Hand-over to the design office, after the visit to the robot-kit customer.

They make construction kits for schools, in large numbers, and need a small hobby servo motor that sets and holds the angle of an arm. They want 30,000 a year. Their buyer reopens the price every spring, so we aim at a works cost of €4.50 in the first year and 3% less each year after.

What it must do:
- Carry 0.55 kg on a 25 mm arm through a lesson, and reach 0.43 N m at stall on 5 V.
- Turn 60° in 0.20 s, unloaded, at 5 V. Travel is 180°, with solid ends.
- Free play at the arm under 2°.
- Survive a blocked arm with nobody near the switch.
- Show the arm's angle by eye in 30° steps, and leave room for the customer's label beside it.

What it must fit:
- Frame plate: window 41 x 20 mm, four 4 mm holes on 48 x 12 mm about its centre. The output axis lies on the long centreline, 10 mm from the centre. From the mounting face there is 31 mm of room through the window and 19 mm on the arm's side.
- Arms: 25-tooth spline, 5.9 mm across and 3.8 mm long, with a central 2.9 mm thread-forming screw.
- Controller: 4.5 to 6 V, 1 A at most per outlet. Pulses of 0.5 to 2.5 ms at 50 Hz, 1.5 ms for centre. Three 0.64 mm square pins at 2.54 mm, supply in the middle.

Mass: 50 g at most. Pupils pull on the lead, so it must take a 25 N tug. Use is indoors and dry, 5 to 40 °C, with some dust.

We have presses for plastics and sheet metal, lathes, mills, a soldering line and an assembly hall. Toolmakers, gear cutters, foundries, sinterers, board makers, printers, spring makers and the usual catalogue houses are within reach.

# The design

**What the arm asks of the motor**

The steady load is 0.55 × 9.81 × 0.025 = 0.135 N m, about a third of the 0.43 N m asked at stall. Whether a brushed motor can hold that for a lesson is a question of heat, still to be tested. A stock motor 16 mm across and 17 mm long stalls at 3.5 mN m and 0.8 A on 5 V, and runs at 9,500 rpm. If each gear mesh passes 90% and I need four, the ratio must be 0.43 / (0.0035 × 0.9⁴) = 187. At 187.5:1 the output would run at 50.7 rpm, or 60° in 0.197 s. Running up from rest takes about 5 × 10⁻⁸ × 995 / 0.0035 = 0.014 s more, if the rotor weighs 5 g and is 9 mm across, so the stock winding would miss 0.20 s.

I therefore order this motor with 14% fewer turns of the same wire. Its speed and stall current rise by 16%, to 11,000 rpm and 0.93 A, and its stall torque stays. The output then runs at 58.7 rpm and turns 60° in 0.1705 + 0.0165 = 0.187 s, run-up included. On stall torque there is nothing to spare.

Three meshes would save a gear and its losses, but each would still step down 5.5 times. At module 0.5, which the last mesh needs, even a 10-tooth pinion then wants a 55-tooth wheel 27.5 mm across. The window is 20 mm wide, and a last step small enough to fit would make the module 0.3 wheels before it about 22 mm across. So there are four meshes.

**Fitting the train into the window**

Four meshes on five separate axes would put 38 mm between output and motor, which leaves no room for the motor itself. I fold the train onto three axes in a row: output, a centre pin 11 mm away, and a short pin 9 mm further on, directly above the motor. The steps are 10:50, 10:50, 10:35 and 14:30.

The motor stands upright at the far end, with the potentiometer beside it, under the output. The other layout puts the motor under the output too. With the 6 mm potentiometer between them, the servo grows from 45 to 51 mm, and the frame gives 50. Moving the potentiometer off the output axis would save that height, but it would then read through gear play. On the axis, the control loop sees the arm's true angle.

One moulded deck in the middle case carries the lower ends of all three axes, so their distances there come from one mould. The short pin must stand over the motor's pinion, so a hood rises from the deck round the pinion, open toward the first gear, and carries the pin on its roof. The second gear has a bell-shaped hub that covers this hood. The third gear's wheel passes over the output wheel with 0.35 mm between them.

**Teeth under a stall**

Stall torque puts 0.43 / 0.0075 = 57 N on the last mesh. At the root of the third gear's pinion, one tooth loaded at its tip sees 6 × 57 × 0.64 / (4.8 × 0.72²) = 88 MPa. Acetal yields near 65 MPa. Glass-filled nylon holds about 100 MPa even when moist, so the third gear is PA6-GF30. The output wheel's teeth are thicker and see 57 MPa, in acetal. Neither sum counts heat, repeated stalls or the notch at the root, so both gears have yet to be worked out for the warmest case. I alternate the two plastics along the train, because unlike plastics wear less on each other: nylon first gear, acetal second, nylon third, acetal output. Module 0.4 in the last mesh would raise the stress by about a quarter, so it gets 0.5.

Hobbed metal gears would be stronger, but three of the four have two sets of teeth, and each set would be cut separately. The cost aim settles it: all four are moulded, and the compound gears' bores are reamed to 1.53 mm. Only the motor pinion is metal. Its wall under the teeth is 0.5 mm, and in plastic a press fit would creep loose. It is brass, turned and hobbed.

Nylon swells, so both nylon wheels have short tips. At the output, where it counts most, backlash is only a tenth of the module: 0.05 mm at a 7.5 mm radius is 0.4°.

**Bearings and stops**

Both forces on the third gear push the centre pin the same way, 89 N in all. The pin bends at up to 32 N × 6.2 mm / 0.33 mm³ = 600 MPa. Mild steel would stay bent, so both pins are hardened 1.5 mm needle rollers, which are catalogue items. They are pressed into the deck, and the cover slips over their tips.

The output gear turns on a hollow tower of the deck below, and in a 6 x 10 x 3 bronze bush above. The arm's 17 N at stall and the gear force load the bush with at most 37 N, or 37 / (6 × 2.6) = 2.4 MPa. A ball bearing would buy nothing here, and the price aim rules it out. The potentiometer's bush centres inside the tower, and its shaft floats further than the gear does, so it carries no load.

A lug on the output gear meets two stops in the cover, 5° beyond each end of travel. At stall it presses with 430 / 6 = 72 N on about 4 mm², or 18 MPa. The stops also keep the lug away from the third gear's wheel, which turns at the same height.

**Case, lead and board**

The case is three mouldings in PBT-GF30. Glass-filled nylon would be as stiff when dry, but it takes up water and would move the gear centres. Walls are mostly 1.1 to 1.4 mm, with stepped joints against dust and no seals. Four 2 x 30 screws run up through the bottom cover and the middle case into the top cover. The ears belong to the top cover. Twelve raised ticks at 30° surround the output, and a framed recess beside them takes the label.

The board lies just inside the bottom cover. The motor's tags are soldered straight into it, three short wires reach the potentiometer, and there are no connectors inside. On 6 V the motor would draw 1.12 A at stall, more than the outlet's 1 A, and overload the teeth. So the board is to chop at 0.93 A, which keeps 0.43 N m, and no higher, because the second gear bears hardly more even at room temperature. It is to switch off after 3 s of stall.

The lead leaves low at the output end through a soft relief, which the bottom cover squeezes onto the wires. The relief stands 1.5 mm proud, so the servo has to tilt into the window, lead first. Once the relief is through, the longest line across the case is √(40.4² + 5.1²) = 40.7 mm, thanks to a 1.7 mm chamfer on the bottom's ends. To a square corner it would be about 41.0 mm, with almost no play.

**Putting it together**

The motor, with its pinion pressed on, goes up into the middle case on two unlike pegs and is glued. The potentiometer snaps in and gets one screw. The board follows with lead and relief already on it, and the potentiometer's wires and the motor's tags are soldered to it from the open side. On the deck, the first gear slides in sideways under the pin's boss and drops on its spigot; then the pins are pressed in. Output, second and third gears follow, with grease, then the top cover with its bush, the bottom cover and the screws. For service, four screws free the covers and three gears lift out. The first gear stays captive on its pin, and the motor is glued and soldered, so a worn motor means a new servo.

**Check against the brief**

- Stall torque on 5 V: 0.43 N m by calculation, without margin and with an assumed 90% a mesh, to be tested. On 4.5 V it falls to 0.39 N m.
- 0.55 kg on 25 mm: 0.135 N m against 0.43 N m at stall, so the torque is there. At a third of the stall current the winding makes 0.31² × 5.4 = 0.52 W; its temperature over a lesson is to be tested.
- Speed: 0.187 s by calculation, run-up included; gear friction could use up that margin, to be tested. Travel: 180°, stops at 190°, met.
- Free play: estimated at 1.7° with bearing play, to be tested.
- Blocked arm: missed as yet. Switching off after 3 s rests on firmware still to be written, to be tested. Should it hang on 6 V, 6 × 1.12 = 6.7 W would go on heating a plastic case among pupils, so the board needs a cut-off that works without the program, to be tested too. The size of the current alone can't trip it: on 4.5 V a blocked motor draws 0.84 A, less than the 0.93 A it may draw for 3 s. Whether it acts on heat or on time, and at what point, has to be worked out from the motor's measured temperatures. The model below lacks this cut-off, and is not to be released without it.
- Room: 30 of 31 mm through the window and 15 of 19 mm on the arm's side, met by the servo itself. That leaves 4 mm above the spline for the arm and its screw head, to be checked with the customer's arms. A usual 2.9 mm pan head is 2.4 mm high by itself, and ears 2 mm lower on the case would leave only 2 mm for both. The case is 40.4 x 19.4 mm at its widest, for a window of 41 x 20 mm, met; tilting it in has only 0.3 mm to spare and is to be tried on the real plate.
- Holes, spline, arm screw and plug: four 4 mm holes on 48 x 12 mm, the output 10 mm from their centre, 25 teeth on 5.9 x 3.8 mm, a 2.3 mm bore for the 2.9 mm screw, three sockets at 2.54 mm with supply in the middle, met. Supply: 0.93 A at stall plus a few milliamperes, within the outlet's 1 A as long as the program runs, to be tested with the firmware. If it hangs on 6 V, a blocked motor draws 1.12 A, which is too much. So the 0.93 A limit must also work without the program, by a circuit not in the model yet.
- Pulses of 0.5 to 2.5 ms at 50 Hz, 1.5 ms for centre: not shown until the firmware is written and tried.
- Angle marks and label: twelve ticks at 30° and a recess of 16.5 x 15.1 mm, met.
- Mass: estimated at 42 g, to be weighed.
- Lead tug of 25 N: to be tested.
- Dry rooms with some dust, 5 to 40 °C: to be tested.
- Cost: not costed. Moulded gears, catalogue pins, a plain bush and a board without connectors serve it, but €4.50 and the yearly 3% less must be worked out from quotes for 30,000 a year.

Some weak spots stay open. There is no slip clutch, so an arm forced by hand at about 0.43 × 100 / 88 = 0.5 N m can make the third gear's teeth yield. Pupils will force it, so the train needs a clutch or stronger teeth before release. The second gear's acetal pinion sees 64 MPa at stall, close to yield and at 40 °C beyond it, so it must get a wider face or a stronger material. The output's tower, seat and journal must hold 0.02 mm, closer than ordinary moulding, so their moulds are corrected after the first shots.

design.py (build123d, millimetres) builds the pieces and their assembly, and ends with product, the parts list, where each made piece names the folder of its shop programs. Its other words: bodies: what moves as one, the first standing still; joins: how the copies of a body hold; joints: a tree, each at 0 in the pose drawn; couples: gears, screws, belts and cables; cables: drawn only; order: each copy with the way it comes from, and how far; show: about six seconds of the product at work; stands: false if it is held, hung or bolted down; mounted: what a wall, door or bench holds; part_of: the larger machine; yearly: how many are made in a year; spec: the ratings, loads, sizes and flows of such a product; drives: what moves each axis; tools: tool points with their payload; tolerances: datums, sizes and fits that matter, by piece. Part 1 of 2:

FILE: design.py
"""Standard-size positional servo of a robot construction kit: brushed motor, four spur meshes, potentiometer and control board in a three-part case."""

import math
from collections import namedtuple

from build123d import *


# Sizes are in the servo's own frame: x along the case, z along the output axis from the outside of the bottom cover.

# Case
LENGTH, WIDTH, CORNER_R, EDGE_R = 40, 19, 1, 0.3  # at the upper seam
LOWER_SEAM, UPPER_SEAM, HEIGHT = 4, 25, 39
COVER_WALL, CASE_WALL, DECK_RIM = 1.2, 1.4, 1.55
DRAFT, DEEP_DRAFT, GRAIN_DRAFT = 1, 0.6, 1.5  # usual; middle case and long cores; the top cover's grained walls
SHUT_OFF = 5  # draft of windows and notches, where the mould's steel closes on steel
SKIRT, LIP_H, LIP_PLAY, LIP_LEAD = 0.6, 0.7, 0.05, 5  # stepped joints, with the lip's lead-in angle
INSIDE_R, ROOT_R, LEAD_IN, SMALL_LEAD_IN = 0.4, 0.3, 0.3, 0.15
REBATE_H, REBATE_END, LIP_END = 0.9, 0.2, 0.4  # rebates and lips end so far short of the corner posts
PLAY, SNUG, CLOSE = 0.15, 0.05, 0.03  # of a free, a locating and a close fit
END_CHAMFER = 1.7  # on the bottom's end edges, so that the servo tilts into a frame's 41 mm window
FLARE = (UPPER_SEAM - LOWER_SEAM) * math.tan(math.radians(DEEP_DRAFT))  # the middle case widens so much a side toward its open end

# Mounting ears
EARS_L, EAR_W, EAR_R, EAR_EDGE_R = 54.5, 17.5, 2.4, 0.2
EAR_Z, EAR_T = 30, 2.5  # leaves 4 mm of the frame's room above the spline, for the arm and its screw head
EAR_HOLE, EAR_PITCH = 4, (48, 12)  # the mounting face: four 4 mm holes on 48 x 12

# Top face
OUTPUT_X, PANEL_X = -10, 10
PAD, PAD_R, PAD_EDGE_R, PAD_SLOPE = (17.9, 16.5), 0.6, 0.25, 5
TICKS, TICK_R, TICK_L, TICK_W, TICK_FLANK = 12, 7.7, 0.9, 0.4, 20  # engraved in the tool, so they stand proud
BOSS_FOOT, BOSS_TOP, BOSS_BORE = 12.7, 11.4, 6.2
FRAME, FRAME_R = (17.9, 16.4), 0.6
RECESS, RECESS_R = (16.5, 15.1), 0.9
PAD_H, TICK_H, BOSS_H, FRAME_H = 0.5, 0.2, 1.3, 0.3
LABEL, LABEL_R, LABEL_T = (16.2, 10.6), 1.4, 0.1  # plain film, trimmed to lie in the recess
PAD_Z = HEIGHT + PAD_H
BOSS_Z = PAD_Z + BOSS_H
CEILING = HEIGHT - COVER_WALL

# Case screws
SCREW_D, SCREW_PITCH, SCREW_L, SCREW_TIP = 2, 0.9, 30, 1.6
SCREW_HEAD, SCREW_HEAD_H, CROSS = 3.8, 1.65, (2, 0.45, 1)
SCREW_X, SCREW_Y, SCREW_SEAT = 17.6, 7.1, 2.2
SCREW_HOLE, PILOT, PILOT_DEPTH = 2.4, 1.75, 12
POST_R, HEAD_POCKET_R, LEDGE_R = 2.1, 2.15, 3.1  # about each screw
SCREWS = [(sx * SCREW_X, sy * SCREW_Y) for sx in (-1, 1) for sy in (-1, 1)]

# Gear train. teeth and tips (diameters): of pinion and wheel. thickness: of the pinion's tooth on the pitch circle; the wheel's takes the rest,
# less the backlash, which is least near the output. backlash and gaps (from the pinion's and the wheel's root to the other's tip) are in modules.
# The two nylon wheels have short, thin teeth, which leave them room to swell.
# There is no slip clutch: the board limits the motor's current.
Mesh = namedtuple("Mesh", "module teeth tips thickness backlash gaps")
PINION, WHEEL = 0, 1
MESH_1 = Mesh(0.3, (10, 50), (3.84, 15.27), 0.55, 0.3, (0.4, 0.4))
MESH_2 = Mesh(0.3, (10, 50), (3.7, 15.36), 0.48, 0.15, (0.3, 0.3))
MESH_3 = Mesh(0.4, (10, 35), (5.1, 14.3), 0.74, 0.15, (0.375, 0.25))
MESH_4 = Mesh(0.5, (14, 30), (7.85, 15.8), 0.66, 0.1, (0.3, 0.3))
PRESSURE_ANGLE = 20
CENTRE_X = OUTPUT_X + MESH_4.module * sum(MESH_4.teeth) / 2
MOTOR_X = CENTRE_X + MESH_1.module * sum(MESH_1.teeth) / 2
STEP_1, STEP_2, STEP_3, STEP_4 = (mesh.teeth[WHEEL] / mesh.teeth[PINION] for mesh in (MESH_1, MESH_2, MESH_3, MESH_4))
RATIO = STEP_1 * STEP_2 * STEP_3 * STEP_4  # 187.5

# Deck and gear stack
DECK, DECK_T, THRUST_D, THRUST_H = 23.5, 1.4, 3.6, 0.3
RIB, DECK_RIB_H = 1, 0.8
GEAR_GAP, END_PLAY, UNIT_PLAY = 0.35, 0.15, 0.1  # a gear meets its thrust face before it meets its neighbour
STACK_PLAY = 0.3  # end play of the two nylon gears on the centre pin, which swell
SHORT_BOSS_D = 3.2  # the cover's boss for the short pin stands clear of the third gear's tips
FIRST_FACE, SECOND_FACE, THIRD_FACE, OUTPUT_FACE = 1.2, 2, 3.6, 4.8  # of the wheels
SPIGOT_H = 0.4  # the deck's thrust boss enters the first gear, and centres it until its pin is in
GATES, DIMPLE_D, DIMPLE_H, DIMPLE_R = 3, 1.6, 0.4, 3.5  # the first gear's gate scars lie in dimples
BELL_D, BELL_WALL = 9.2, 0.9  # the second gear's hub covers the hood
SECOND_RECESS, SECOND_WEB = (9.4, 12.2), 1.1  # its wheel is cored from below, between these diameters
THIRD_HUB_D, THIRD_RIM_D, THIRD_WEB, THIRD_HUB_DROP = 4.4, 10, 1.8, 1  # its hub ends low, for a deep socket in the cover
FIRST_L = FIRST_FACE + SECOND_FACE + 2 * GEAR_GAP
THIRD_L = OUTPUT_FACE + GEAR_GAP + THIRD_FACE
UNDER_DECK = DECK - DECK_T
FIRST_Z = DECK + THRUST_H
SECOND_Z = FIRST_Z + FIRST_FACE + GEAR_GAP
THIRD_Z = FIRST_Z + FIRST_L
STACK_TOP = THIRD_Z + THIRD_L

# Gear pins: needle rollers, pressed into the deck down to their sockets' floors; the cover slips over their tips
PIN_D, CENTRE_PIN_L, SHORT_PIN_L = 1.5, 15.8, 9.8
PIN_GRIP, PIN_SLIP = 0.015, 0.01  # interference in the deck, play in the cover
PIN_TOP, PIN_END_PLAY = 38, 0.2
GEAR_BORE = PIN_D + CLOSE  # reamed
AXIS_ZONE = 0.1  # position of the pins' sockets and the motor's hole; the moulds are corrected to it after first shots

# Hood over the motor pinion
HOOD_D, HOOD_WINDOW, HOOD_CEILING, HOOD_ROOF = 6.8, 1, 27.2, 1.2  # its wall ends HOOD_WINDOW past the motor's axis
HOOD_TOP = 30.4  # of the boss that carries the short pin
BELL_TOP = HOOD_TOP + BELL_WALL
SECOND_PINION_L = STACK_TOP - BELL_TOP

# Output gear, with the 25-tooth standard servo spline
SPLINE_D, SPLINE_ROOT, SPLINE_TEETH = 5.9, 5.35, 25
SPLINE_FLANK, SPLINE_CREST = 5.75, 0.55  # the round crest begins at this diameter, and takes this share of a pitch
HORN_BORE = 2.3
SPLINE_L, SPLINE_TOP, HORN_BORE_DEPTH = 3.8, 45, 11
OUTPUT_WEB, OUTPUT_RIM_D = 1.3, 11.2
HUB_D, HUB_Z, SHOULDER_D = 8.2, 26.5, 7.1
LUG_R, LUG_H, LUG_ANGLE = 6.9, 2.8, 40
TRAVEL, OVERTRAVEL = 90, 5  # each way from the centre
STOP_R, STOP_GAP, STOP_END = 5.1, 0.5, -3.2  # the stops begin at STOP_R, clear the wheels by STOP_GAP and end at x = STOP_END
STOP_CORE_D, STOP_CORE_AT = 1.5, (-5.1, 6.9)
OUTPUT_Z = THIRD_Z
WHEEL_TOP = OUTPUT_Z + OUTPUT_FACE

# Output bearings: the deck's tower below, a 6 x 10 x 3 oil-soaked bronze bush above
TOWER_PLAY, BUSH_PLAY = 0.06, 0.04  # the moulds of tower, seat and journal are corrected after first shots, to hold them within 0.02
TOWER_SEAT, TOWER_FOOT_D, TOWER_TOP = 6, 6.2, 29.5
BUSH_BORE, BUSH_D, BUSH_L, BUSH_CHAMFER, BUSH_LIP = 6, 10, 3, 0.2, 0.8
BUSH_GRIP, FLUTES, FLUTE_R, FLUTE_DEPTH = 0.01, 12, 1.8, 0.2  # it is sold oversize (r6), so its fluted seat grips it lightly; lip and shoulder keep it in
TOWER_D, JOURNAL_D, BUSH_SEAT = TOWER_SEAT - TOWER_PLAY, BUSH_BORE - BUSH_PLAY, BUSH_D - BUSH_GRIP
BUSH_Z = BOSS_Z - BUSH_LIP - BUSH_L

# Motor and its pinion
MOTOR_D, MOTOR_L, MOTOR_EDGE_R, MOTOR_CAP = 16, 17, 0.8, (15.4, 2)
MOTOR_BOSS, MOTOR_BOSS_H, MOTOR_SHAFT, MOTOR_SHAFT_L = 4.5, 1.4, 1.5, 3.8
MOTOR_TAG, MOTOR_TAG_Y = (1.4, 0.3, 2), 5.5
MOTOR_HOLES, MOTOR_HOLE_R, MOTOR_HOLE_DEPTH = [(2, 45), (1.6, -90), (1.6, 90)], 4.5, 1.5  # in its front, diameter and angle: index hole, two fixing holes
PEGS, PEG_H, PEG_PLAY = MOTOR_HOLES[:2], 1.2, 0.1  # two unlike pegs take its torque, and let it in one way round only
MOTOR_RPM, MOTOR_STALL, MESH_EFFICIENCY = 11000, 0.0035, 0.9  # at 5 V; N m
MOTOR_SEAT_D, MOTOR_COLLAR_D, MOTOR_SEAT_H, MOTOR_SHAFT_PLAY = 13.6, 6.2, 0.5, 0.03
MOTOR_BACKING, BACKING_GAP = (4, 0.8), 0.3  # a ribbed cross in the bottom cover stands clear behind its rear bearing
CRADLE_H, CRADLE_T, CRADLE_X = 10, 1.1, 4.4  # its wings lie CRADLE_X from the motor's axis
PINION_L, PINION_BORE = 2, 1.48
MOTOR_Z = UNDER_DECK - MOTOR_SEAT_H
PINION_Z = MOTOR_Z + MOTOR_SHAFT_L - PINION_L
DECK_HOLE = MOTOR_BOSS + SNUG

# Potentiometer: centred by its bush in the tower, keyed by four ribs, held by a screw at one side and a hook at the other
POT_W, POT_H, POT_BUSH, POT_BUSH_L = 11, 6, 4, 4.5
POT_SHAFT, POT_FLATS, SLOT_DEPTH = 3, 2, 3
POT_SHAFT_PLAY, POT_END_FLOAT = 0.12, 0.2  # its moulded shaft floats further than the output gear, and so bears no load
SLOT_GRIP, CRUSH_R, SLOT_RIB_PITCH = 0.1, 0.4, 1.4  # four crush ribs take the play out of the output gear's slot
POT_TAG, POT_TAG_PITCH = (0.9, 0.4, 4), 2.2
POT_RIB_PITCH, POT_RIB_H, POT_GRIP = 8, 3, 0.04  # each rib's round nose crushes so much on its side
HOOK_W, HOOK_T, HOOK_BARB, HOOK_LAND, HOOK_HEAD, HOOK_WINDOW = 3, 0.8, 0.35, 0.3, 1.4, 1  # width and window at the barb
HOOK_ROOM = 0.2  # between the barb and the potentiometer's back, so that it always snaps over
POT_BOSS_D, POT_SCREW_L, POT_SCREW_FLANGE = 4, 6, (6, 0.5)
POT_BOSS_H = POT_H - SNUG  # short, so that the screw's washer head bears on the potentiometer
POT_BACK = UNDER_DECK - POT_H
POT_SCREW_X = OUTPUT_X + (POT_W + POT_BOSS_D) / 2 + SNUG
HOOK_X = OUTPUT_X - POT_W / 2 - SNUG
BARB_Z = POT_BACK - HOOK_ROOM
POT_TAG_Y = -(POT_W + POT_TAG[1]) / 2
POT_TAG_Z = UNDER_DECK - POT_H / 2 - POT_TAG[2]

# Control board; its parts face the bottom cover
BOARD, BOARD_T, BOARD_NOTCH_R = (33.2, 16.2), 1, 2.5
BOARD_RIB_X, BOARD_RIB_Y, BOARD_RIB, BOARD_PLAY = -6, 7.2, (1.2, 2), 0.2  # it lies on two ribs, BOARD_PLAY off the motor and the ledges
BOARD_MOTOR_HOLE, TAG_HOLE, LEAD_HOLE, SENSOR_HOLE = 4.8, 1.7, 0.8, 0.6
LEAD_PADS = [(-13.8, k * 2.1) for k in (-1, 0, 1)]  # ground, supply, signal
SENSOR_PADS = [(-11.7 + k * 1.7, -6.6) for k in (-1, 0, 1)]  # ground, wiper, 3.3 V
MOTOR_PADS = [(MOTOR_X, k * MOTOR_TAG_Y) for k in (-1, 1)]
BOARD_TOP = MOTOR_Z - MOTOR_L - BOARD_PLAY
BOARD_Z = BOARD_TOP - BOARD_T

# Lead, strain relief and plug
WIRE_D, SENSOR_WIRE_D, WIRE_PITCH = 1.2, 0.7, 1.22  # 26 and 30 AWG
NOTCH, RELIEF_PLAY = (5.2, 2.6), 0.05
RELIEF_OVERLAP, RELIEF_FLANGE_T = 1.5, 2  # the inner flange takes a tug on the lead
RELIEF_NOSE, RELIEF_NOSE_L, RELIEF_TAPER = (6.8, 3), 1.5, 5
RELIEF_HOLE, RELIEF_SQUEEZE = (3.7, 1.2), 0.4  # it slides on the lead; the bottom cover then squeezes its waist shut on the wires
RELIEF_FLANGE = tuple(size + 2 * RELIEF_OVERLAP for size in NOTCH)
PLUG, PLUG_KEY, PLUG_PITCH = (14, 7.9, 2.6), 0.6, 2.54  # 2.54 mm servo socket for 0.64 mm square pins
PLUG_CELL, PLUG_MOUTH, PLUG_FRONT, PLUG_WINDOW, CONTACT_L = 1.6, 0.9, 1, 3.5, 10
COIL_Y, COIL_R, COIL_PITCH, COIL_TURNS, LEAD_BEND_R = 43, 17, 2, 2, 4.5
PLUG_X, PLUG_Y = 3.5, 45
SLACK_Y = 4.5  # the potentiometer's wires loop out to here, and reach the board while it is still outside the case
LEAD_Z = LOWER_SEAM + NOTCH[1] / 2
RELIEF_X = -(LENGTH / 2 + FLARE - CASE_WALL / 2)
RELIEF_WAIST = CASE_WALL + 2 * RELIEF_PLAY


def up(z):
    return Plane.XY.offset(z)


def down(z):
    return Plane((0, 0, z), x_dir=(1, 0, 0), z_dir=(0, 0, -1))


def polar(r, degrees):
    return r * math.cos(math.radians(degrees)), r * math.sin(math.radians(degrees))


def lean(height, degrees=DEEP_DRAFT):
    return height * math.tan(math.radians(degrees))


def at_height(solid, z):
    """The edges of a solid whose middle lies at height z."""
    return solid.edges().filter_by_position(Axis.Z, z - 0.01, z + 0.01)


def tip_radius(mesh, gear):
    return mesh.tips[gear] / 2


def corners(plane, radius):
    """Four corner fields, each rounded about its screw and running out past both walls."""
    size = 4 * radius
    with BuildSketch(plane) as sketch:
        with GridLocations(2 * (SCREW_X + radius), 2 * (SCREW_Y + radius), 2, 2):
            RectangleRounded(size, size, radius)
    return sketch.sketch


def drafted(sketch, height, angle):
    """A sketch drawn along its normal, with walls that lean in by angle."""
    with BuildPart() as solid:
        for face in sketch.faces():
            with BuildPart() as one:
                extrude(face, height)
                if angle:
                    draft(one.faces().filter_by(Axis.Z, reverse=True), Plane(face), angle)
    return solid.part


def prism(plane, height, inset=0.0, angle=0, posts=None):
    """The case's outline, set in by inset and drawn from plane; with posts, less a corner post of that radius round each screw."""
    with BuildPart() as solid:
        with BuildSketch(plane, mode=Mode.PRIVATE) as outline:
            RectangleRounded(LENGTH - 2 * inset, WIDTH - 2 * inset, max(CORNER_R - inset, INSIDE_R))
        add(drafted(outline.sketch, height, angle))
        if posts:
            far_end = (down if plane.z_dir.Z > 0 else up)(plane.offset(height).origin.Z)
            add(drafted(corners(far_end, posts + lean(height, angle)), height, angle), mode=Mode.SUBTRACT)
    return solid.part


def room(plane, height, inset, angle, posts):
    """The hollow of a case part, open at plane, with its inside corners rounded."""
    with BuildPart() as hollow:
        add(prism(plane, height, inset, angle, posts))
        middle, far_end = (plane.offset(share * height).origin.Z for share in (0.5, 1))
        fillet([edge for edge in at_height(hollow, middle) if abs(abs(edge.center().X) - SCREW_X) > ROOT_R and abs(abs(edge.center().Y) - SCREW_Y) > ROOT_R], INSIDE_R)
        fillet(at_height(hollow, far_end), ROOT_R)
    return hollow.part


def teeth(plane, mesh, gear):
    """Involute teeth with round roots. A wheel has a tooth on +x, a pinion a gap."""
    module, count, gap = mesh.module, mesh.teeth[gear], mesh.gaps[gear]
    angle, step = math.radians(PRESSURE_ANGLE), 360 / count
    base, tip = module * count / 2 * math.cos(angle), tip_radius(mesh, gear)
    root = module * (sum(mesh.teeth) / 2 - gap) - tip_radius(mesh, 1 - gear)
    foot = max(base, root + gap * module)
    thickness = mesh.thickness if gear == PINION else module * (math.pi - mesh.backlash) - mesh.thickness

    def half(r):
        roll = math.acos(base / r)
        return math.degrees(thickness / (module * count) + math.tan(angle) - angle - math.tan(roll) + roll)

    flank = [foot, foot + 0.4 * (tip - foot), tip]
    with BuildSketch(plane) as sketch:
        with BuildLine():
            for k in range(count):
                middle = step * (k if gear == WHEEL else k + 0.5)
                rising = [polar(r, middle - half(r)) for r in flank]
                falling = [polar(r, middle + half(r)) for r in reversed(flank)]
                ThreePointArc(*rising)
                Line(rising[-1], falling[0])
                ThreePointArc(*falling)
                ThreePointArc(falling[-1], polar(root, middle + step / 2), polar(foot, middle + step - half(foot)))
        make_face()
    return sketch.sketch


def turned(points):
    """A solid of revolution about z from its (radius, z) profile."""
    with BuildPart() as solid:
        with BuildSketch(Plane.XZ):
            Polygon(*points, align=None)
        revolve(axis=Axis.Z)
    return solid.part


def rims(solid, z, *radii):
    """The circular edges of a solid at height z whose radius is near one of these."""
    return [edge for edge in at_height(solid, z).filter_by(GeomType.CIRCLE) if edge.is_closed and any(abs(edge.radius - r) < ROOT_R / 2 for r in radii)]


def socket(d, mouth, floor, lead_in=SMALL_LEAD_IN, angle=0):
    """The room of a round hole from z = mouth to z = floor, with its lead-in."""
    inward = math.copysign(lead_in, floor - mouth)
    return turned([(0, mouth), (d / 2 + lead_in, mouth), (d / 2, mouth + inward), (d / 2 - lean(abs(floor - mouth), angle), floor), (0, floor)])


def pin_bore(d, mouth, end, lead_in=LEAD_IN):
    """A gear's bore, cored or reamed to d, with its lead-in."""
    return socket(d, mouth, end, lead_in + (GEAR_BORE - d) / 2)


def make_top_cover():
    with BuildPart() as cover:
        # ears, shell and its hollow
        with BuildSketch(up(EAR_Z)):
            RectangleRounded(EARS_L, EAR_W, EAR_R)
        extrude(amount=EAR_T, taper=DRAFT)
        fillet(cover.edges().group_by(Axis.Z)[-1], EAR_EDGE_R)
        with GridLocations(*EAR_PITCH, 2, 2):
            Hole(EAR_HOLE / 2, depth=HEIGHT)
        add(prism(up(UPPER_SEAM), EAR_Z - UPPER_SEAM))
        add(prism(up(EAR_Z), HEIGHT - EAR_Z, angle=GRAIN_DRAFT))
        fillet(cover.edges().group_by(Axis.Z)[-1], EDGE_R)
        add(room(up(UPPER_SEAM), CEILING - UPPER_SEAM, COVER_WALL, DEEP_DRAFT, POST_R), mode=Mode.SUBTRACT)
        add(prism(up(UPPER_SEAM), REBATE_H, SKIRT, posts=POST_R + REBATE_END), mode=Mode.SUBTRACT)
        # tick pad, cored from inside, and the output boss
        with BuildSketch(up(HEIGHT)):
            with Locations((OUTPUT_X, 0)):
                RectangleRounded(*PAD, PAD_R)
        extrude(amount=PAD_H, taper=PAD_SLOPE)
        fillet(cover.edges().group_by(Axis.Z)[-1], PAD_EDGE_R)
        with BuildSketch(up(CEILING)):
            with Locations((OUTPUT_X, 0)):
                RectangleRounded(PAD[0] - 2 * COVER_WALL, PAD[1] - 2 * COVER_WALL, PAD_R)
            add(corners(Plane.XY, POST_R + 2 * ROOT_R), mode=Mode.SUBTRACT)
        extrude(amount=PAD_H, mode=Mode.SUBTRACT)
        with Locations((OUTPUT_X, 0, PAD_Z + BOSS_H / 2)):
            Cone(BOSS_FOOT / 2, BOSS_TOP / 2, BOSS_H)
        fillet(cover.edges().group_by(Axis.Z)[-1], EDGE_R)
        with BuildSketch(up(PAD_Z - PAD_EDGE_R / 2), mode=Mode.PRIVATE) as ticks:
            with Locations((OUTPUT_X, 0)):
                with PolarLocations(TICK_R, TICKS):
                    SlotOverall(TICK_L, TICK_W)
        add(drafted(ticks.sketch, TICK_H + PAD_EDGE_R / 2, TICK_FLANK))
        # label frame
        with BuildSketch(up(HEIGHT)):
            with Locations((PANEL_X, 0)):
                RectangleRounded(*FRAME, FRAME_R)
                RectangleRounded(*RECESS, RECESS_R, mode=Mode.SUBTRACT)
        extrude(amount=FRAME_H)
        fillet(at_height(cover, HEIGHT + FRAME_H).filter_by_position(Axis.X, 0, LENGTH), FRAME_H / 2)
        # bush seat, pin bosses and the bridge between them
        with BuildSketch(down(CEILING + PAD_H)):
            with Locations((OUTPUT_X, 0)):
                Circle(BUSH_SEAT / 2 + FLUTE_DEPTH + COVER_WALL)
            with Locations(((OUTPUT_X + MOTOR_X) / 2, 0)):
                Rectangle(MOTOR_X - OUTPUT_X, RIB)
        extrude(amount=CEILING + PAD_H - BUSH_Z)
        pin_bosses = ((CENTRE_X, THRUST_D, STACK_TOP - THIRD_HUB_DROP + STACK_PLAY), (MOTOR_X, SHORT_BOSS_D, STACK_TOP + END_PLAY))
        for x, d, face in pin_bosses:
            with BuildSketch(down(CEILING)):
                with Locations((x, 0)):
                    Circle(d / 2)
            extrude(amount=CEILING - face)
        # two cored stops meet the output gear's lug; each runs round the third gear to its side wall
        stop_angle = 180 - TRAVEL - OVERTRAVEL - LUG_ANGLE / 2
        with BuildSketch(down(CEILING + PAD_H), mode=Mode.PRIVATE) as stops:
            with Locations((OUTPUT_X, 0)):
                Polygon((0, 0), polar(WIDTH, -stop_angle), polar(WIDTH, stop_angle), align=None)
            with Locations((CENTRE_X, 0)):
                Circle(tip_radius(MESH_3, WHEEL) + STOP_GAP, mode=Mode.SUBTRACT)
            Rectangle(LENGTH, 2 * polar(STOP_R, stop_angle)[1], mode=Mode.SUBTRACT)
            with Locations((STOP_END, 0)):
                Rectangle(LENGTH, WIDTH - 2 * COVER_WALL, align=(Align.MAX, Align.CENTER), mode=Mode.INTERSECT)
        add(drafted(stops.sketch, CEILING + PAD_H - WHEEL_TOP - STOP_GAP, DEEP_DRAFT))
        with Locations(*[(STOP_CORE_AT[0], side * STOP_CORE_AT[1]) for side in (-1, 1)]):
            add(socket(STOP_CORE_D, WHEEL_TOP + STOP_GAP, CEILING, SMALL_LEAD_IN, DRAFT), mode=Mode.SUBTRACT)
        # the bush's fluted seat, the pins' sockets and the screws' pilot holes
        with Locations((OUTPUT_X, 0, 0)):
            add(socket(BUSH_SEAT, BUSH_Z, BUSH_Z + BUSH_L, LEAD_IN), mode=Mode.SUBTRACT)
            add(socket(BOSS_BORE, BUSH_Z + BUSH_L, BOSS_Z), mode=Mode.SUBTRACT)
        with BuildSketch(up(BUSH_Z)):
            with Locations((OUTPUT_X, 0)):
                with PolarLocations(BUSH_SEAT / 2 + FLUTE_DEPTH - FLUTE_R, FLUTES):
                    Circle(FLUTE_R)
        extrude(amount=BUSH_L, mode=Mode.SUBTRACT)
        for x, _, face in pin_bosses:
            with Locations((x, 0, 0)):
                add(socket(PIN_D + PIN_SLIP, face, PIN_TOP + PIN_END_PLAY, LEAD_IN), mode=Mode.SUBTRACT)
        with Locations(*SCREWS):
            add(socket(PILOT, UPPER_SEAM, UPPER_SEAM + PILOT_DEPTH, LEAD_IN, DEEP_DRAFT), mode=Mode.SUBTRACT)
    return cover.part


def make_middle_case():
    with BuildPart() as case:
        # shell, with a locating lip at each seam
        add(prism(up(LOWER_SEAM), UPPER_SEAM - LOWER_SEAM, -FLARE, DEEP_DRAFT))
        add(prism(up(UPPER_SEAM), LIP_H, SKIRT + LIP_PLAY, LIP_LEAD, POST_R + LIP_END))
        add(prism(down(LOWER_SEAM), LIP_H, SKIRT + LIP_PLAY - FLARE, LIP_LEAD, LEDGE_R + LIP_END))
        add(prism(up(DECK), UPPER_SEAM + LIP_H - DECK, DECK_RIM, posts=POST_R), mode=Mode.SUBTRACT)
        add(room(up(LOWER_SEAM - LIP_H), UNDER_DECK - LOWER_SEAM + LIP_H, CASE_WALL - FLARE, DEEP_DRAFT, POST_R), mode=Mode.SUBTRACT)
        # on the deck: output tower with its ribs, thrust boss, and the hood that carries the short pin
        with Locations((OUTPUT_X, 0, 0)):
            add(turned([(0, DECK), (TOWER_FOOT_D / 2, DECK), (TOWER_FOOT_D / 2, HUB_Z - GEAR_GAP - PLAY), (TOWER_D / 2, HUB_Z - GEAR_GAP),
                        (TOWER_D / 2, TOWER_TOP - LEAD_IN), (TOWER_D / 2 - LEAD_IN, TOWER_TOP), (0, TOWER_TOP)]))
        with BuildSketch(up(DECK)):
            with Locations((OUTPUT_X, 0)):
                Rectangle(RIB, WIDTH - CASE_WALL)
        extrude(amount=DECK_RIB_H)
        with BuildSketch(up(DECK)):
            with Locations((CENTRE_X, 0)):
                Circle(THRUST_D / 2)
        extrude(amount=THRUST_H + SPIGOT_H)
        with BuildSketch(up(DECK)):
            with Locations((MOTOR_X, 0)):
                Circle(HOOD_D / 2)
            with Locations((MOTOR_X - HOOD_WINDOW, 0)):
                Rectangle(HOOD_D, HOOD_D, align=(Align.MAX, Align.CENTER), mode=Mode.SUBTRACT)
        extrude(amount=HOOD_CEILING + HOOD_ROOF - DECK, taper=DEEP_DRAFT)
        with BuildSketch(up(HOOD_CEILING)):
            with Locations((MOTOR_X, 0)):
                Circle(THRUST_D / 2)
        extrude(amount=HOOD_TOP - HOOD_CEILING)
        # under the deck: motor seat, pegs and cradle
        with BuildSketch(down(UNDER_DECK)):
            with Locations((MOTOR_X, 0)):
                Circle(MOTOR_SEAT_D / 2)
                Circle(MOTOR_SEAT_D / 2 - RIB, mode=Mode.SUBTRACT)
                Circle(MOTOR_COLLAR_D / 2)
            with Locations((CENTRE_X + RIB / 2, 0)):
                SlotOverall(THRUST_D + 2 * RIB, THRUST_D)
        extrude(amount=MOTOR_SEAT_H)
        for d, angle in PEGS:
            x, y = polar(MOTOR_HOLE_R, angle)
            r, tip = (d - PEG_PLAY) / 2, MOTOR_Z - PEG_H
            with Locations((MOTOR_X + x, y, 0)):
                add(turned([(0, UNDER_DECK), (r, UNDER_DECK), (r, tip + LEAD_IN), (r - LEAD_IN, tip), (0, tip)]))
        with Locations((MOTOR_X, 0, UNDER_DECK)):
            add(cradle())
        # ribs that key the potentiometer, its hook and screw boss, and the ribs that the board lies on
        nose, heel = POT_W / 2 - POT_GRIP, WIDTH / 2 - CASE_WALL / 4
        with BuildSketch(down(UNDER_DECK), mode=Mode.PRIVATE) as keys:
            with Locations((OUTPUT_X, 0)):
                with GridLocations(POT_RIB_PITCH, nose + heel, 2, 2):
                    SlotOverall(heel - nose, RIB, rotation=90)
        add(drafted(keys.sketch, POT_RIB_H, DEEP_DRAFT))
        add(hook())
        add(hook_window(), mode=Mode.SUBTRACT)
        with Locations((POT_SCREW_X, 0, UNDER_DECK - POT_BOSS_H / 2)):
            Cone(POT_BOSS_D / 2 - lean(POT_BOSS_H), POT_BOSS_D / 2, POT_BOSS_H)
        with BuildSketch(down(UNDER_DECK)):
            with Locations((BOARD_RIB_X, 0)):
                with GridLocations(0, 2 * BOARD_RIB_Y + BOARD_RIB[1], 1, 2):
                    Rectangle(*BOARD_RIB)
        extrude(amount=UNDER_DECK - BOARD_TOP, taper=DEEP_DRAFT)
        # holes, and the notch for the strain relief
        with Locations((OUTPUT_X, 0, 0)):
            add(socket(POT_BUSH + CLOSE + 2 * lean(POT_BUSH_L), UNDER_DECK, TOWER_TOP, LEAD_IN, DEEP_DRAFT), mode=Mode.SUBTRACT)
        with Locations((MOTOR_X, 0, 0)):
            add(hood_room(), mode=Mode.SUBTRACT)
            add(socket(PIN_D - PIN_GRIP, HOOD_TOP, PIN_TOP - SHORT_PIN_L, LEAD_IN), mode=Mode.SUBTRACT)
        with Locations((CENTRE_X, 0, 0)):
            add(socket(PIN_D - PIN_GRIP, FIRST_Z + SPIGOT_H, PIN_TOP - CENTRE_PIN_L, LEAD_IN), mode=Mode.SUBTRACT)
        with Locations((POT_SCREW_X, 0, 0)):
            add(socket(PILOT, UNDER_DECK - POT_BOSS_H, POT_BACK + POT_SCREW_L + 2 * LEAD_IN, SMALL_LEAD_IN, DEEP_DRAFT), mode=Mode.SUBTRACT)
        with Locations(*SCREWS):
            for seam in (LOWER_SEAM, UPPER_SEAM):
                add(socket(SCREW_HOLE, seam, (LOWER_SEAM + UPPER_SEAM) / 2, SMALL_LEAD_IN, DEEP_DRAFT), mode=Mode.SUBTRACT)
        add(relief_notch(), mode=Mode.SUBTRACT)
    return case.part


def cradle():
    """A curved wall round the motor's can, with a wing to each side wall."""
    radius = (MOTOR_D + PLAY) / 2
    with BuildPart() as wall:
        with Locations((0, 0, -CRADLE_H / 2)):
            Cone(radius + CRADLE_T - lean(CRADLE_H), radius + CRADLE_T, CRADLE_H)
        split(bisect_by=Plane.YZ.offset(-CRADLE_X - CRADLE_T / 2), keep=Keep.BOTTOM)
        with BuildSketch(down(0)):
            with Locations((-CRADLE_X, 0)):
                Rectangle(CRADLE_T, WIDTH - CASE_WALL / 2, align=(Align.MAX, Align.CENTER))
        extrude(amount=CRADLE_H, taper=DEEP_DRAFT)
        with Locations((0, 0, -CRADLE_H / 2)):
            Cone(radius + lean(CRADLE_H), radius, CRADLE_H, mode=Mode.SUBTRACT)
    return wall.part


def hood_room():
    """The motor's centring hole, which rises into the hood as a cone and opens its window."""
    r = DECK_HOLE / 2
    return turned([(0, MOTOR_Z), (r + LEAD_IN, MOTOR_Z), (r, MOTOR_Z + LEAD_IN), (r, DECK), (r - lean(HOOD_CEILING - DECK, SHUT_OFF), HOOD_CEILING), (0, HOOD_CEILING)])


def hook_wedge(profile):
    """An (x, z) profile drawn across the case; it is HOOK_W wide at the barb and widens toward the deck."""
    with BuildPart() as wedge:
        with BuildSketch(Plane.XZ):
            Polygon(*profile, align=None)
        extrude(amount=WIDTH / 2, both=True)
        low, high = BARB_Z - 2 * HOOK_HEAD, UPPER_SEAM
        with BuildSketch(Plane.YZ):
            Polygon(*[(side * (HOOK_W / 2 + lean(z - BARB_Z, SHUT_OFF)), z) for side, z in ((-1, low), (1, low), (1, high), (-1, high))], align=None)
        extrude(amount=LENGTH, both=True, mode=Mode.INTERSECT)
    return wedge.part


def hook():
    """A snap hook that catches the potentiometer's back, opposite its screw."""
    root, barb, tip = HOOK_X - lean(UNDER_DECK - BARB_Z), HOOK_X + SNUG + HOOK_BARB, BARB_Z - HOOK_HEAD
    return hook_wedge([(root, UNDER_DECK), (root - HOOK_T, UNDER_DECK), (HOOK_X - HOOK_T + lean(HOOK_HEAD), tip), (HOOK_X - PLAY, tip),
                       (barb, BARB_Z - HOOK_LAND), (barb, BARB_Z), (HOOK_X, BARB_Z)])


def hook_window():
    """The window in the deck through which the hook's barb is formed."""
    depth = DECK - BARB_Z
    return hook_wedge([(HOOK_X, BARB_Z), (HOOK_X + HOOK_WINDOW, BARB_Z), (HOOK_X + HOOK_WINDOW + lean(depth, SHUT_OFF), DECK), (HOOK_X - lean(depth), DECK)])


def relief_notch():
    with BuildPart() as notch:
        with BuildSketch(up(LOWER_SEAM - LIP_H)):
            with Locations((RELIEF_X, 0)):
                Rectangle(3 * CASE_WALL, NOTCH[0] + 2 * lean(NOTCH[1] / 2 + LIP_H, SHUT_OFF))
        extrude(amount=NOTCH[1] + LIP_H, taper=SHUT_OFF)
    return notch.part


def end_wedges(depth=0.0):
    """What the chamfers take off the bottom's two ends; depth moves their faces into the wall."""
    start = LENGTH / 2 + FLARE - END_CHAMFER - depth * math.sqrt(2)
    with BuildPart() as wedges:
        with BuildSketch(Plane.XZ):
            Polygon((start, 0), (start + LOWER_SEAM, 0), (start + LOWER_SEAM, LOWER_SEAM), align=None)
            mirror(about=Plane.YZ)
        extrude(amount=WIDTH, both=True)
    return wedges.part


def make_bottom_cover():
    with BuildPart() as cover:
        add(prism(down(LOWER_SEAM), LOWER_SEAM, -FLARE, DRAFT))
        fillet(cover.edges().group_by(Axis.Z)[0], 2 * EDGE_R)
        add(end_wedges(), mode=Mode.SUBTRACT)
        # hollow, with a ledge for the board round each post, and the step for the lip
        with BuildPart(mode=Mode.SUBTRACT):
            add(room(down(LOWER_SEAM), LOWER_SEAM - COVER_WALL, COVER_WALL - FLARE, DRAFT, LEDGE_R))
            add(end_wedges(COVER_WALL), mode=Mode.SUBTRACT)
        add(prism(down(LOWER_SEAM), REBATE_H, SKIRT - FLARE, posts=LEDGE_R + REBATE_END), mode=Mode.SUBTRACT)
        add(prism(down(LOWER_SEAM), LOWER_SEAM - BOARD_Z + BOARD_PLAY, COVER_WALL - FLARE - 2 * LIP_PLAY, posts=POST_R), mode=Mode.SUBTRACT)
        # the jaw that squeezes the strain relief, and the cross behind the motor
        with BuildSketch(up(END_CHAMFER)):
            with Locations((RELIEF_X + CASE_WALL / 2, 0)):
                Rectangle(CASE_WALL - SKIRT / 2, NOTCH[0], align=(Align.MAX, Align.CENTER))
        extrude(amount=LOWER_SEAM - END_CHAMFER)
        with BuildSketch(up(COVER_WALL)):
            with Locations((MOTOR_X, 0)):
                Rectangle(*MOTOR_BACKING)
                Rectangle(*MOTOR_BACKING, rotation=90)
        extrude(amount=MOTOR_Z - MOTOR_L - MOTOR_BOSS_H - BACKING_GAP - COVER_WALL)
        # the screw heads lie in open corner pockets
        add(drafted(corners(up(0), HEAD_POCKET_R), SCREW_SEAT, DRAFT), mode=Mode.SUBTRACT)
        with Locations(*SCREWS):
            add(socket(SCREW_HOLE, SCREW_SEAT, LOWER_SEAM), mode=Mode.SUBTRACT)
    return cover.part


def make_output_gear():
    shoulder = BUSH_Z - END_PLAY
    spline_z = SPLINE_TOP - SPLINE_L
    blank = JOURNAL_D / 2 - lean(spline_z - BUSH_Z - BUSH_L)
    with BuildPart() as gear:
        # wheel, cored from below
        extrude(teeth(up(OUTPUT_Z), MESH_4, WHEEL), OUTPUT_FACE)
        with BuildSketch(up(OUTPUT_Z)):
            Circle(OUTPUT_RIM_D / 2)
        extrude(amount=OUTPUT_FACE - OUTPUT_WEB, taper=DRAFT, mode=Mode.SUBTRACT)
        # hub, thrust shoulder, journal and spline blank
        add(turned([(0, HUB_Z), (HUB_D / 2 - lean(WHEEL_TOP - HUB_Z), HUB_Z), (HUB_D / 2, WHEEL_TOP), (SHOULDER_D / 2, WHEEL_TOP),
                    (SHOULDER_D / 2 - lean(shoulder - WHEEL_TOP), shoulder), (JOURNAL_D / 2, shoulder), (JOURNAL_D / 2, BUSH_Z + BUSH_L),
                    (blank, spline_z), (blank, SPLINE_TOP - SMALL_LEAD_IN), (blank - SMALL_LEAD_IN, SPLINE_TOP), (0, SPLINE_TOP)]))
        fillet(rims(gear, WHEEL_TOP - OUTPUT_WEB, HUB_D / 2, OUTPUT_RIM_D / 2), ROOT_R)
        step = 360 / SPLINE_TEETH
        with BuildSketch(up(spline_z)):
            Circle(SHOULDER_D / 2)
            with BuildLine():
                for k in range(SPLINE_TEETH):
                    left, right = (polar(SPLINE_FLANK / 2, step * (k + side * SPLINE_CREST / 2)) for side in (-1, 1))
                    Line(polar(SPLINE_ROOT / 2, step * (k - 0.5)), left)
                    ThreePointArc(left, polar(SPLINE_D / 2, step * k), right)
                    Line(right, polar(SPLINE_ROOT / 2, step * (k + 0.5)))
            make_face(mode=Mode.SUBTRACT)
        extrude(amount=SPLINE_L, mode=Mode.SUBTRACT)
        # stop lug, toward the cable end at mid-travel
        with BuildSketch(up(WHEEL_TOP)):
            Polygon((0, 0), polar(LUG_R, 180 - LUG_ANGLE / 2), polar(LUG_R, 180 + LUG_ANGLE / 2), align=None)
        extrude(amount=LUG_H, taper=DEEP_DRAFT)
        # seat for the tower and ribbed slot for the sensor's shaft
        add(socket(TOWER_SEAT, HUB_Z, TOWER_TOP), mode=Mode.SUBTRACT)
        with BuildSketch(up(TOWER_TOP)):
            Circle(POT_SHAFT / 2 + PLAY)
            Rectangle(2 * POT_SHAFT, POT_FLATS + PLAY, mode=Mode.INTERSECT)
            with GridLocations(SLOT_RIB_PITCH, POT_FLATS - SLOT_GRIP + 2 * CRUSH_R, 2, 2):
                Circle(CRUSH_R, mode=Mode.SUBTRACT)
        extrude(amount=SLOT_DEPTH, mode=Mode.SUBTRACT)
        # bore for the arm's screw, with a rounded mouth
        with Locations((0, 0, SPLINE_TOP - HORN_BORE_DEPTH / 2)):
            Cone(HORN_BORE / 2 - lean(HORN_BORE_DEPTH), HORN_BORE / 2, HORN_BORE_DEPTH, mode=Mode.SUBTRACT)
        fillet(rims(gear, SPLINE_TOP, HORN_BORE / 2), EDGE_R)
    return gear.part


def make_first_gear(bore=GEAR_BORE):
    with BuildPart() as gear:
        extrude(teeth(up(0), MESH_1, WHEEL), FIRST_FACE)
        extrude(teeth(up(FIRST_FACE), MESH_2, PINION), FIRST_L - FIRST_FACE)
        add(socket(THRUST_D + PLAY, 0, SPIGOT_H), mode=Mode.SUBTRACT)
        with PolarLocations(DIMPLE_R, GATES):
            add(socket(DIMPLE_D, 0, DIMPLE_H), mode=Mode.SUBTRACT)
        add(pin_bore(bore, FIRST_L, SPIGOT_H, SMALL_LEAD_IN), mode=Mode.SUBTRACT)
    return gear.part


def ring_recess(plane, diameters, depth):
    """The room that cores a wheel between two diameters, with round inside corners."""
    with BuildPart() as recess:
        with BuildSketch(plane, mode=Mode.PRIVATE) as ring:
            Circle(diameters[1] / 2)
            Circle(diameters[0] / 2, mode=Mode.SUBTRACT)
        add(drafted(ring.sketch, depth, DRAFT))
        fillet(at_height(recess, plane.offset(depth).origin.Z), ROOT_R)
    return recess.part


def make_second_gear(bore=GEAR_BORE):
    bell = BELL_TOP - SECOND_Z
    with BuildPart() as gear:
        extrude(teeth(up(0), MESH_2, WHEEL), SECOND_FACE)
        with BuildSketch():
            Circle(BELL_D / 2)
        extrude(amount=bell, taper=DRAFT)
        fillet(gear.edges().group_by(Axis.Z)[-1], ROOT_R + BELL_WALL / 3)
        extrude(teeth(up(bell), MESH_3, PINION), SECOND_PINION_L)
        add(socket(BELL_D - 2 * BELL_WALL, 0, bell - BELL_WALL, LEAD_IN, DRAFT), mode=Mode.SUBTRACT)
        fillet(rims(gear, SECOND_FACE, BELL_D / 2) + rims(gear, bell - BELL_WALL, BELL_D / 2 - BELL_WALL), ROOT_R)
        add(ring_recess(up(0), SECOND_RECESS, SECOND_FACE - SECOND_WEB), mode=Mode.SUBTRACT)
        add(pin_bore(bore, bell - BELL_WALL, bell + SECOND_PINION_L), mode=Mode.SUBTRACT)
    return gear.part


def make_third_gear(bore=GEAR_BORE):
    with BuildPart() as gear:
        extrude(teeth(up(0), MESH_4, PINION), THIRD_L - THIRD_FACE)
        extrude(teeth(up(THIRD_L - THIRD_FACE), MESH_3, WHEEL), THIRD_FACE)
        add(ring_recess(down(THIRD_L), (THIRD_HUB_D, THIRD_RIM_D), THIRD_FACE - THIRD_WEB), mode=Mode.SUBTRACT)
        with BuildSketch(down(THIRD_L)):
            Circle(THIRD_HUB_D / 2 + ROOT_R)
        extrude(amount=THIRD_HUB_DROP, mode=Mode.SUBTRACT)
        add(pin_bore(bore, 0, THIRD_L), mode=Mode.SUBTRACT)
    return gear.part


def make_motor_pinion():
    with BuildPart() as pinion:
        extrude(teeth(up(0), MESH_1, PINION), PINION_L)
        add(socket(PINION_BORE, 0, PINION_L), mode=Mode.SUBTRACT)
    return pinion.part


def make_output_bush():
    with BuildPart() as bush:
        with BuildSketch():
            Circle(BUSH_D / 2)
            Circle(BUSH_BORE / 2, mode=Mode.SUBTRACT)
        extrude(amount=BUSH_L)
        chamfer(bush.edges().filter_by(GeomType.CIRCLE), BUSH_CHAMFER)
    return bush.part


def make_control_board():
    with BuildPart() as board:
        with BuildSketch():
            Rectangle(*BOARD)
            add(corners(Plane.XY, BOARD_NOTCH_R), mode=Mode.SUBTRACT)
            for d, places in ((BOARD_MOTOR_HOLE, [(MOTOR_X, 0)]), (TAG_HOLE, MOTOR_PADS), (LEAD_HOLE, LEAD_PADS), (SENSOR_HOLE, SENSOR_PADS)):
                with Locations(*[(x, -y) for x, y in places]):  # it is fitted face down
                    Circle(d / 2, mode=Mode.SUBTRACT)
        extrude(amount=BOARD_T)
    return board.part


def relief_hole(beyond=0.0):
    """The way for the three wires, which widens toward the nose; beyond lengthens it at that end."""
    start = -RELIEF_WAIST / 2 - RELIEF_FLANGE_T
    with BuildPart() as hole:
        with BuildSketch(up(start), mode=Mode.PRIVATE) as slot:
            SlotOverall(*RELIEF_HOLE)
        add(drafted(slot.sketch, RELIEF_WAIST / 2 + RELIEF_NOSE_L + beyond - start, -DEEP_DRAFT))
    return hole.part


def make_strain_relief():
    with BuildPart() as relief:
        with BuildSketch():
            RectangleRounded(NOTCH[0], NOTCH[1] + RELIEF_SQUEEZE, INSIDE_R)
        extrude(amount=RELIEF_WAIST / 2, both=True)
        with BuildSketch(down(-RELIEF_WAIST / 2)):
            RectangleRounded(*RELIEF_FLANGE, RELIEF_OVERLAP + INSIDE_R)
        extrude(amount=RELIEF_FLANGE_T)
        with BuildSketch(up(RELIEF_WAIST / 2)):
            RectangleRounded(*RELIEF_NOSE, CORNER_R)
        extrude(amount=RELIEF_NOSE_L, taper=RELIEF_TAPER)
        add(relief_hole(), mode=Mode.SUBTRACT)
        chamfer(relief.faces().sort_by(Axis.Z)[-1].inner_wires()[0].edges(), SMALL_LEAD_IN)
    return relief.part


def make_label():
    with BuildPart() as label:
        with BuildSketch():
            RectangleRounded(*LABEL, LABEL_R)
        extrude(amount=LABEL_T)
    return label.part


def make_motor():
    cap_d, cap_l = MOTOR_CAP
    with BuildPart() as motor:
        with BuildSketch(down(0)):
            Circle(MOTOR_D / 2)
        extrude(amount=MOTOR_L - cap_l)
        fillet(motor.edges().group_by(Axis.Z)[-1], MOTOR_EDGE_R)
        with Locations((0, 0, cap_l / 2 - MOTOR_L)):
            Cylinder(cap_d / 2, cap_l)
        with BuildSketch(up(0), down(-MOTOR_L)):  # bearing bosses
            Circle(MOTOR_BOSS / 2)
        extrude(amount=MOTOR_BOSS_H)
        chamfer(motor.edges().group_by(Axis.Z)[-1], LEAD_IN)
        with Locations((0, 0, -MOTOR_L - MOTOR_TAG[2] / 2)):
            with GridLocations(0, 2 * MOTOR_TAG_Y, 1, 2):
                Box(*MOTOR_TAG)
        for d, angle in MOTOR_HOLES:
            with Locations(polar(MOTOR_HOLE_R, angle)):
                Hole(d / 2, depth=MOTOR_HOLE_DEPTH)
        add(socket(MOTOR_SHAFT + MOTOR_SHAFT_PLAY, MOTOR_BOSS_H, cap_l - MOTOR_L), mode=Mode.SUBTRACT)
    return motor.part


def make_motor_shaft():
    with BuildPart() as shaft:
        with BuildSketch(up(MOTOR_CAP[1] - MOTOR_L + UNIT_PLAY)):
            Circle(MOTOR_SHAFT / 2)
        extrude(amount=MOTOR_L - MOTOR_CAP[1] - UNIT_PLAY + MOTOR_SHAFT_L)
        chamfer(shaft.edges().group_by(Axis.Z)[-1], SMALL_LEAD_IN)
    return shaft.part


def make_potentiometer():
    with BuildPart() as pot:
        with BuildSketch(down(0)):
            RectangleRounded(POT_W, POT_W, CORNER_R)
        extrude(amount=POT_H)
        chamfer(pot.edges().group_by(Axis.Z)[-1], LEAD_IN)
        with BuildSketch():
            Circle(POT_BUSH / 2)
        extrude(amount=POT_BUSH_L)
        chamfer(pot.edges().group_by(Axis.Z)[-1], SMALL_LEAD_IN)
        with Locations((0, POT_TAG_Y, -(POT_H + POT_TAG[2]) / 2)):
            with GridLocations(POT_TAG_PITCH, 0, 3, 1):
                Box(*POT_TAG)
        with BuildSketch(up(-POT_H / 2)):
            Circle((POT_SHAFT + POT_SHAFT_PLAY) / 2)
        extrude(amount=POT_H / 2 + POT_BUSH_L, mode=Mode.SUBTRACT)
    return pot.part


def make_potentiometer_shaft():
    flats_z = TOWER_TOP - UNDER_DECK - GEAR_GAP
    with BuildPart() as shaft:
        with BuildSketch(up(POT_END_FLOAT - POT_H / 2)):
            Circle(POT_SHAFT / 2)
        extrude(amount=flats_z + POT_H / 2 - POT_END_FLOAT)
        with BuildSketch(up(flats_z)):
            Circle(POT_SHAFT / 2)
            Rectangle(2 * POT_SHAFT, POT_FLATS, mode=Mode.INTERSECT)
        extrude(amount=SLOT_DEPTH)
        chamfer(shaft.edges().group_by(Axis.Z)[-1], LEAD_IN)
    return shaft.part


def make_gear_pin(length):
    with BuildPart() as pin:
        Cylinder(PIN_D / 2, length, align=(Align.CENTER, Align.CENTER, Align.MIN))
        chamfer(pin.edges().filter_by(GeomType.CIRCLE), SMALL_LEAD_IN)
    return pin.part


def make_screw(length, flange=None):
    """A cross-recessed pan-head screw for plastics; flange: diameter and thickness of a washer head."""
    with BuildPart() as screw:
        Cylinder(SCREW_HEAD / 2, SCREW_HEAD_H, align=(Align.CENTER, Align.CENTER, Align.MIN))
        fillet(screw.edges().group_by(Axis.Z)[-1], SCREW_HEAD_H / 2)
        if flange:
            Cylinder(flange[0] / 2, flange[1], align=(Align.CENTER, Align.CENTER, Align.MIN))
        add(turned([(0, 0), (0, -length), (SCREW_D / 10, -length), (SCREW_D / 2, SCREW_TIP - length), (SCREW_D / 2, 0)]))
        with BuildSketch(down(SCREW_HEAD_H)):
            Rectangle(CROSS[0], CROSS[1])
            Rectangle(CROSS[1], CROSS[0])
        extrude(amount=CROSS[2], mode=Mode.SUBTRACT)
    return screw.part


def make_plug():
    """The wires enter at x = 0; two chamfered edges key it."""
    length, width, thick = PLUG
    with BuildPart() as plug:
        Box(*PLUG, align=(Align.MIN, Align.CENTER, Align.CENTER))
        chamfer(plug.edges().filter_by(Axis.X).group_by(Axis.Z)[0], PLUG_KEY)
        with GridLocations(0, PLUG_PITCH, 1, 3):
            Box(length - PLUG_FRONT, PLUG_CELL, PLUG_CELL, align=(Align.MIN, Align.CENTER, Align.CENTER), mode=Mode.SUBTRACT)
            Box(length, PLUG_MOUTH, PLUG_MOUTH, align=(Align.MIN, Align.CENTER, Align.CENTER), mode=Mode.SUBTRACT)
            with Locations((length / 2 + PLUG_FRONT, 0, thick / 2)):
                Box(PLUG_WINDOW, PLUG_CELL, thick, mode=Mode.SUBTRACT)
    return plug.part


def make_plug_contact():
    with BuildPart() as contact:
        with BuildSketch(Plane.YZ.offset(PLUG[0] - PLUG_FRONT - CONTACT_L)):
            Rectangle(PLUG_CELL, PLUG_CELL)
        extrude(amount=CONTACT_L)
        with BuildSketch(Plane.YZ.offset(PLUG[0] - PLUG_FRONT)):
            Rectangle(PLUG_MOUTH, PLUG_MOUTH)
        extrude(amount=-0.7 * CONTACT_L, mode=Mode.SUBTRACT)
    return contact.part


LAY = Pos(0, HEIGHT / 2, WIDTH / 2 + FLARE) * Rot(90, 0, 0)

PLUG_AT = Pos(PLUG_X, PLUG_Y, PLUG[2] / 2) * Rot(0, 0, 180)
FLIP = Rot(180, 0, 0)


def at(x, y, z):
    return list((LAY * Pos(x, y, z)).position)


def way(x, y, z):
    return [x, -z, y]


def lead_wire(k):
    x, y = LEAD_PADS[k + 1]
    nose_x = RELIEF_X - RELIEF_WAIST / 2 - RELIEF_NOSE_L
    points = [(at(x, y, BOARD_TOP), way(-1, -0.45 * k, 0.65)),
              (at(RELIEF_X + RELIEF_WAIST / 2 + RELIEF_FLANGE_T, k * WIRE_PITCH, LEAD_Z), way(-1, 0, 0)),
              (at(nose_x, k * WIRE_PITCH, LEAD_Z), way(-1, 0, 0)),
              (at(nose_x - LEAD_BEND_R, k * WIRE_PITCH, LEAD_Z - LEAD_BEND_R), way(0, 0, -1))]
    turn_r = COIL_Y - COIL_R - points[-1][0][1]
    points.append(([nose_x - LEAD_BEND_R + turn_r, COIL_Y - COIL_R, points[-1][0][2] - WIRE_D], [1, 0, -0.3]))
    on_edge = WIRE_D / 2 + (k + 1) * WIRE_PITCH
    for eighth in range(8 * COIL_TURNS + 1):
        u, v = polar(COIL_R - COIL_PITCH * eighth / 8, 45 * eighth - 90)
        points.append(([u, COIL_Y + v, on_edge], [-v, u, 0]))
    last_r = (PLUG_Y - points[-1][0][1]) / 2
    u, v = polar(k * WIRE_PITCH, 45)
    points.append(([PLUG_X + last_r + u, PLUG_Y - last_r, WIRE_D / 2 + WIRE_PITCH + v], [0, 1, 0]))
    points.append((list((PLUG_AT * Pos(0, -k * PLUG_PITCH, 0)).position), [-1, 0, 0]))
    points.append((list((PLUG_AT * Pos(PLUG[0] - PLUG_FRONT - CONTACT_L, -k * PLUG_PITCH, 0)).position), [-1, 0, 0]))
    return [["case", point, direction] for point, direction in points]


def sensor_wire(k):
    """Wire k of the potentiometer: from its tag across the case, and back to its pad."""
    x, y = SENSOR_PADS[k + 1]
    tag_x, r = OUTPUT_X + k * POT_TAG_PITCH, (POT_TAG_Z - BOARD_TOP) / 4
    middle_x = (x + tag_x) / 2
    points = [((tag_x, POT_TAG_Y, POT_TAG_Z), (0, 0, -1)), ((tag_x, POT_TAG_Y + r, POT_TAG_Z - r), (0, 1, 0)),
              ((middle_x, SLACK_Y, POT_TAG_Z - r), (0, 1, 0)), ((middle_x, SLACK_Y + r, BOARD_TOP + 2 * r), (0, 0, -1)),
              ((middle_x, SLACK_Y, BOARD_TOP + r), (0, -1, 0)), ((x, y + r, BOARD_TOP + r), (0, -1, 0)), ((x, y, BOARD_TOP), (0, 0, -1))]
    return [["case", at(*point), way(*direction)] for point, direction in points]


if __name__ == "__main__":
    case_screw, contact = make_screw(SCREW_L), make_plug_contact()
    assembly = Compound(children=[
        LAY * make_middle_case(),  # Middle case-1
        LAY * make_top_cover(),  # Top cover-1
        LAY * make_bottom_cover(),  # Bottom cover-1
        LAY * Pos(OUTPUT_X, 0, 0) * make_output_gear(),  # Output gear-1
        LAY * Pos(OUTPUT_X, 0, BUSH_Z) * make_output_bush(),  # Output bush-1
        LAY * Pos(CENTRE_X, 0, THIRD_Z) * make_third_gear(),  # Third gear-1
        LAY * Pos(MOTOR_X, 0, SECOND_Z) * make_second_gear(),  # Second gear-1
        LAY * Pos(CENTRE_X, 0, FIRST_Z) * make_first_gear(),  # First gear-1
        LAY * Pos(CENTRE_X, 0, PIN_TOP - CENTRE_PIN_L) * make_gear_pin(CENTRE_PIN_L),  # Centre pin-1
        LAY * Pos(MOTOR_X, 0, PIN_TOP - SHORT_PIN_L) * make_gear_pin(SHORT_PIN_L),  # Short pin-1
        LAY * Pos(MOTOR_X, 0, PINION_Z) * make_motor_pinion(),  # Motor pinion-1
        LAY * Pos(MOTOR_X, 0, MOTOR_Z) * make_motor(),  # Motor-1
        LAY * Pos(MOTOR_X, 0, MOTOR_Z) * make_motor_shaft(),  # Motor shaft-1
        LAY * Pos(OUTPUT_X, 0, UNDER_DECK) * make_potentiometer(),  # Potentiometer-1
        LAY * Pos(OUTPUT_X, 0, UNDER_DECK) * make_potentiometer_shaft(),  # Potentiometer shaft-1
        LAY * Pos(POT_SCREW_X, 0, POT_BACK) * FLIP * make_screw(POT_SCREW_L, POT_SCREW_FLANGE),  # Sensor screw-1
        LAY * Pos(0, 0, BOARD_TOP) * FLIP * make_control_board(),  # Control board-1
        LAY * Pos(RELIEF_X, 0, LEAD_Z) * Rot(0, -90, 90) * make_strain_relief(),  # Strain relief-1
        *[LAY * Pos(x, y, SCREW_SEAT) * FLIP * case_screw for x, y in SCREWS],  # Case screw
        LAY * Pos(PANEL_X, 0, HEIGHT) * make_label(),  # Label-1
        PLUG_AT * make_plug(),  # Plug-1
        *[PLUG_AT * Pos(0, k * PLUG_PITCH, 0) * contact for k in (-1, 0, 1)],  # Plug contact
    ])

ABOVE, BELOW = way(0, 0, 1), way(0, 0, -1)
STALL_TORQUE = round(MOTOR_STALL * RATIO * MESH_EFFICIENCY ** 4, 2)  # 0.43 N m
ARM = 25
MOTOR_NAME = "small brushed DC motor 16 x 17, shaft 1.5, wound for 5 V, 11000 rpm, stall 3.5 mN m at 0.93 A"
POT_NAME = "servo potentiometer 11 mm, 5k linear, 220 deg, flatted 3 mm plastic shaft with 0.12 side play and 0.2 end float"
PLUG_NAME = "servo lead plug, 3 sockets at 2.54 mm, keyed, 6 V 3 A"

product = {
    "name": "Positional servo for a robot construction kit",
    "yearly": 30000,
    "part_of": "robot built from the kit",
    "stands": False,
    "mounted": ["Top cover-1"],  # bolted to the kit's frame by its ears
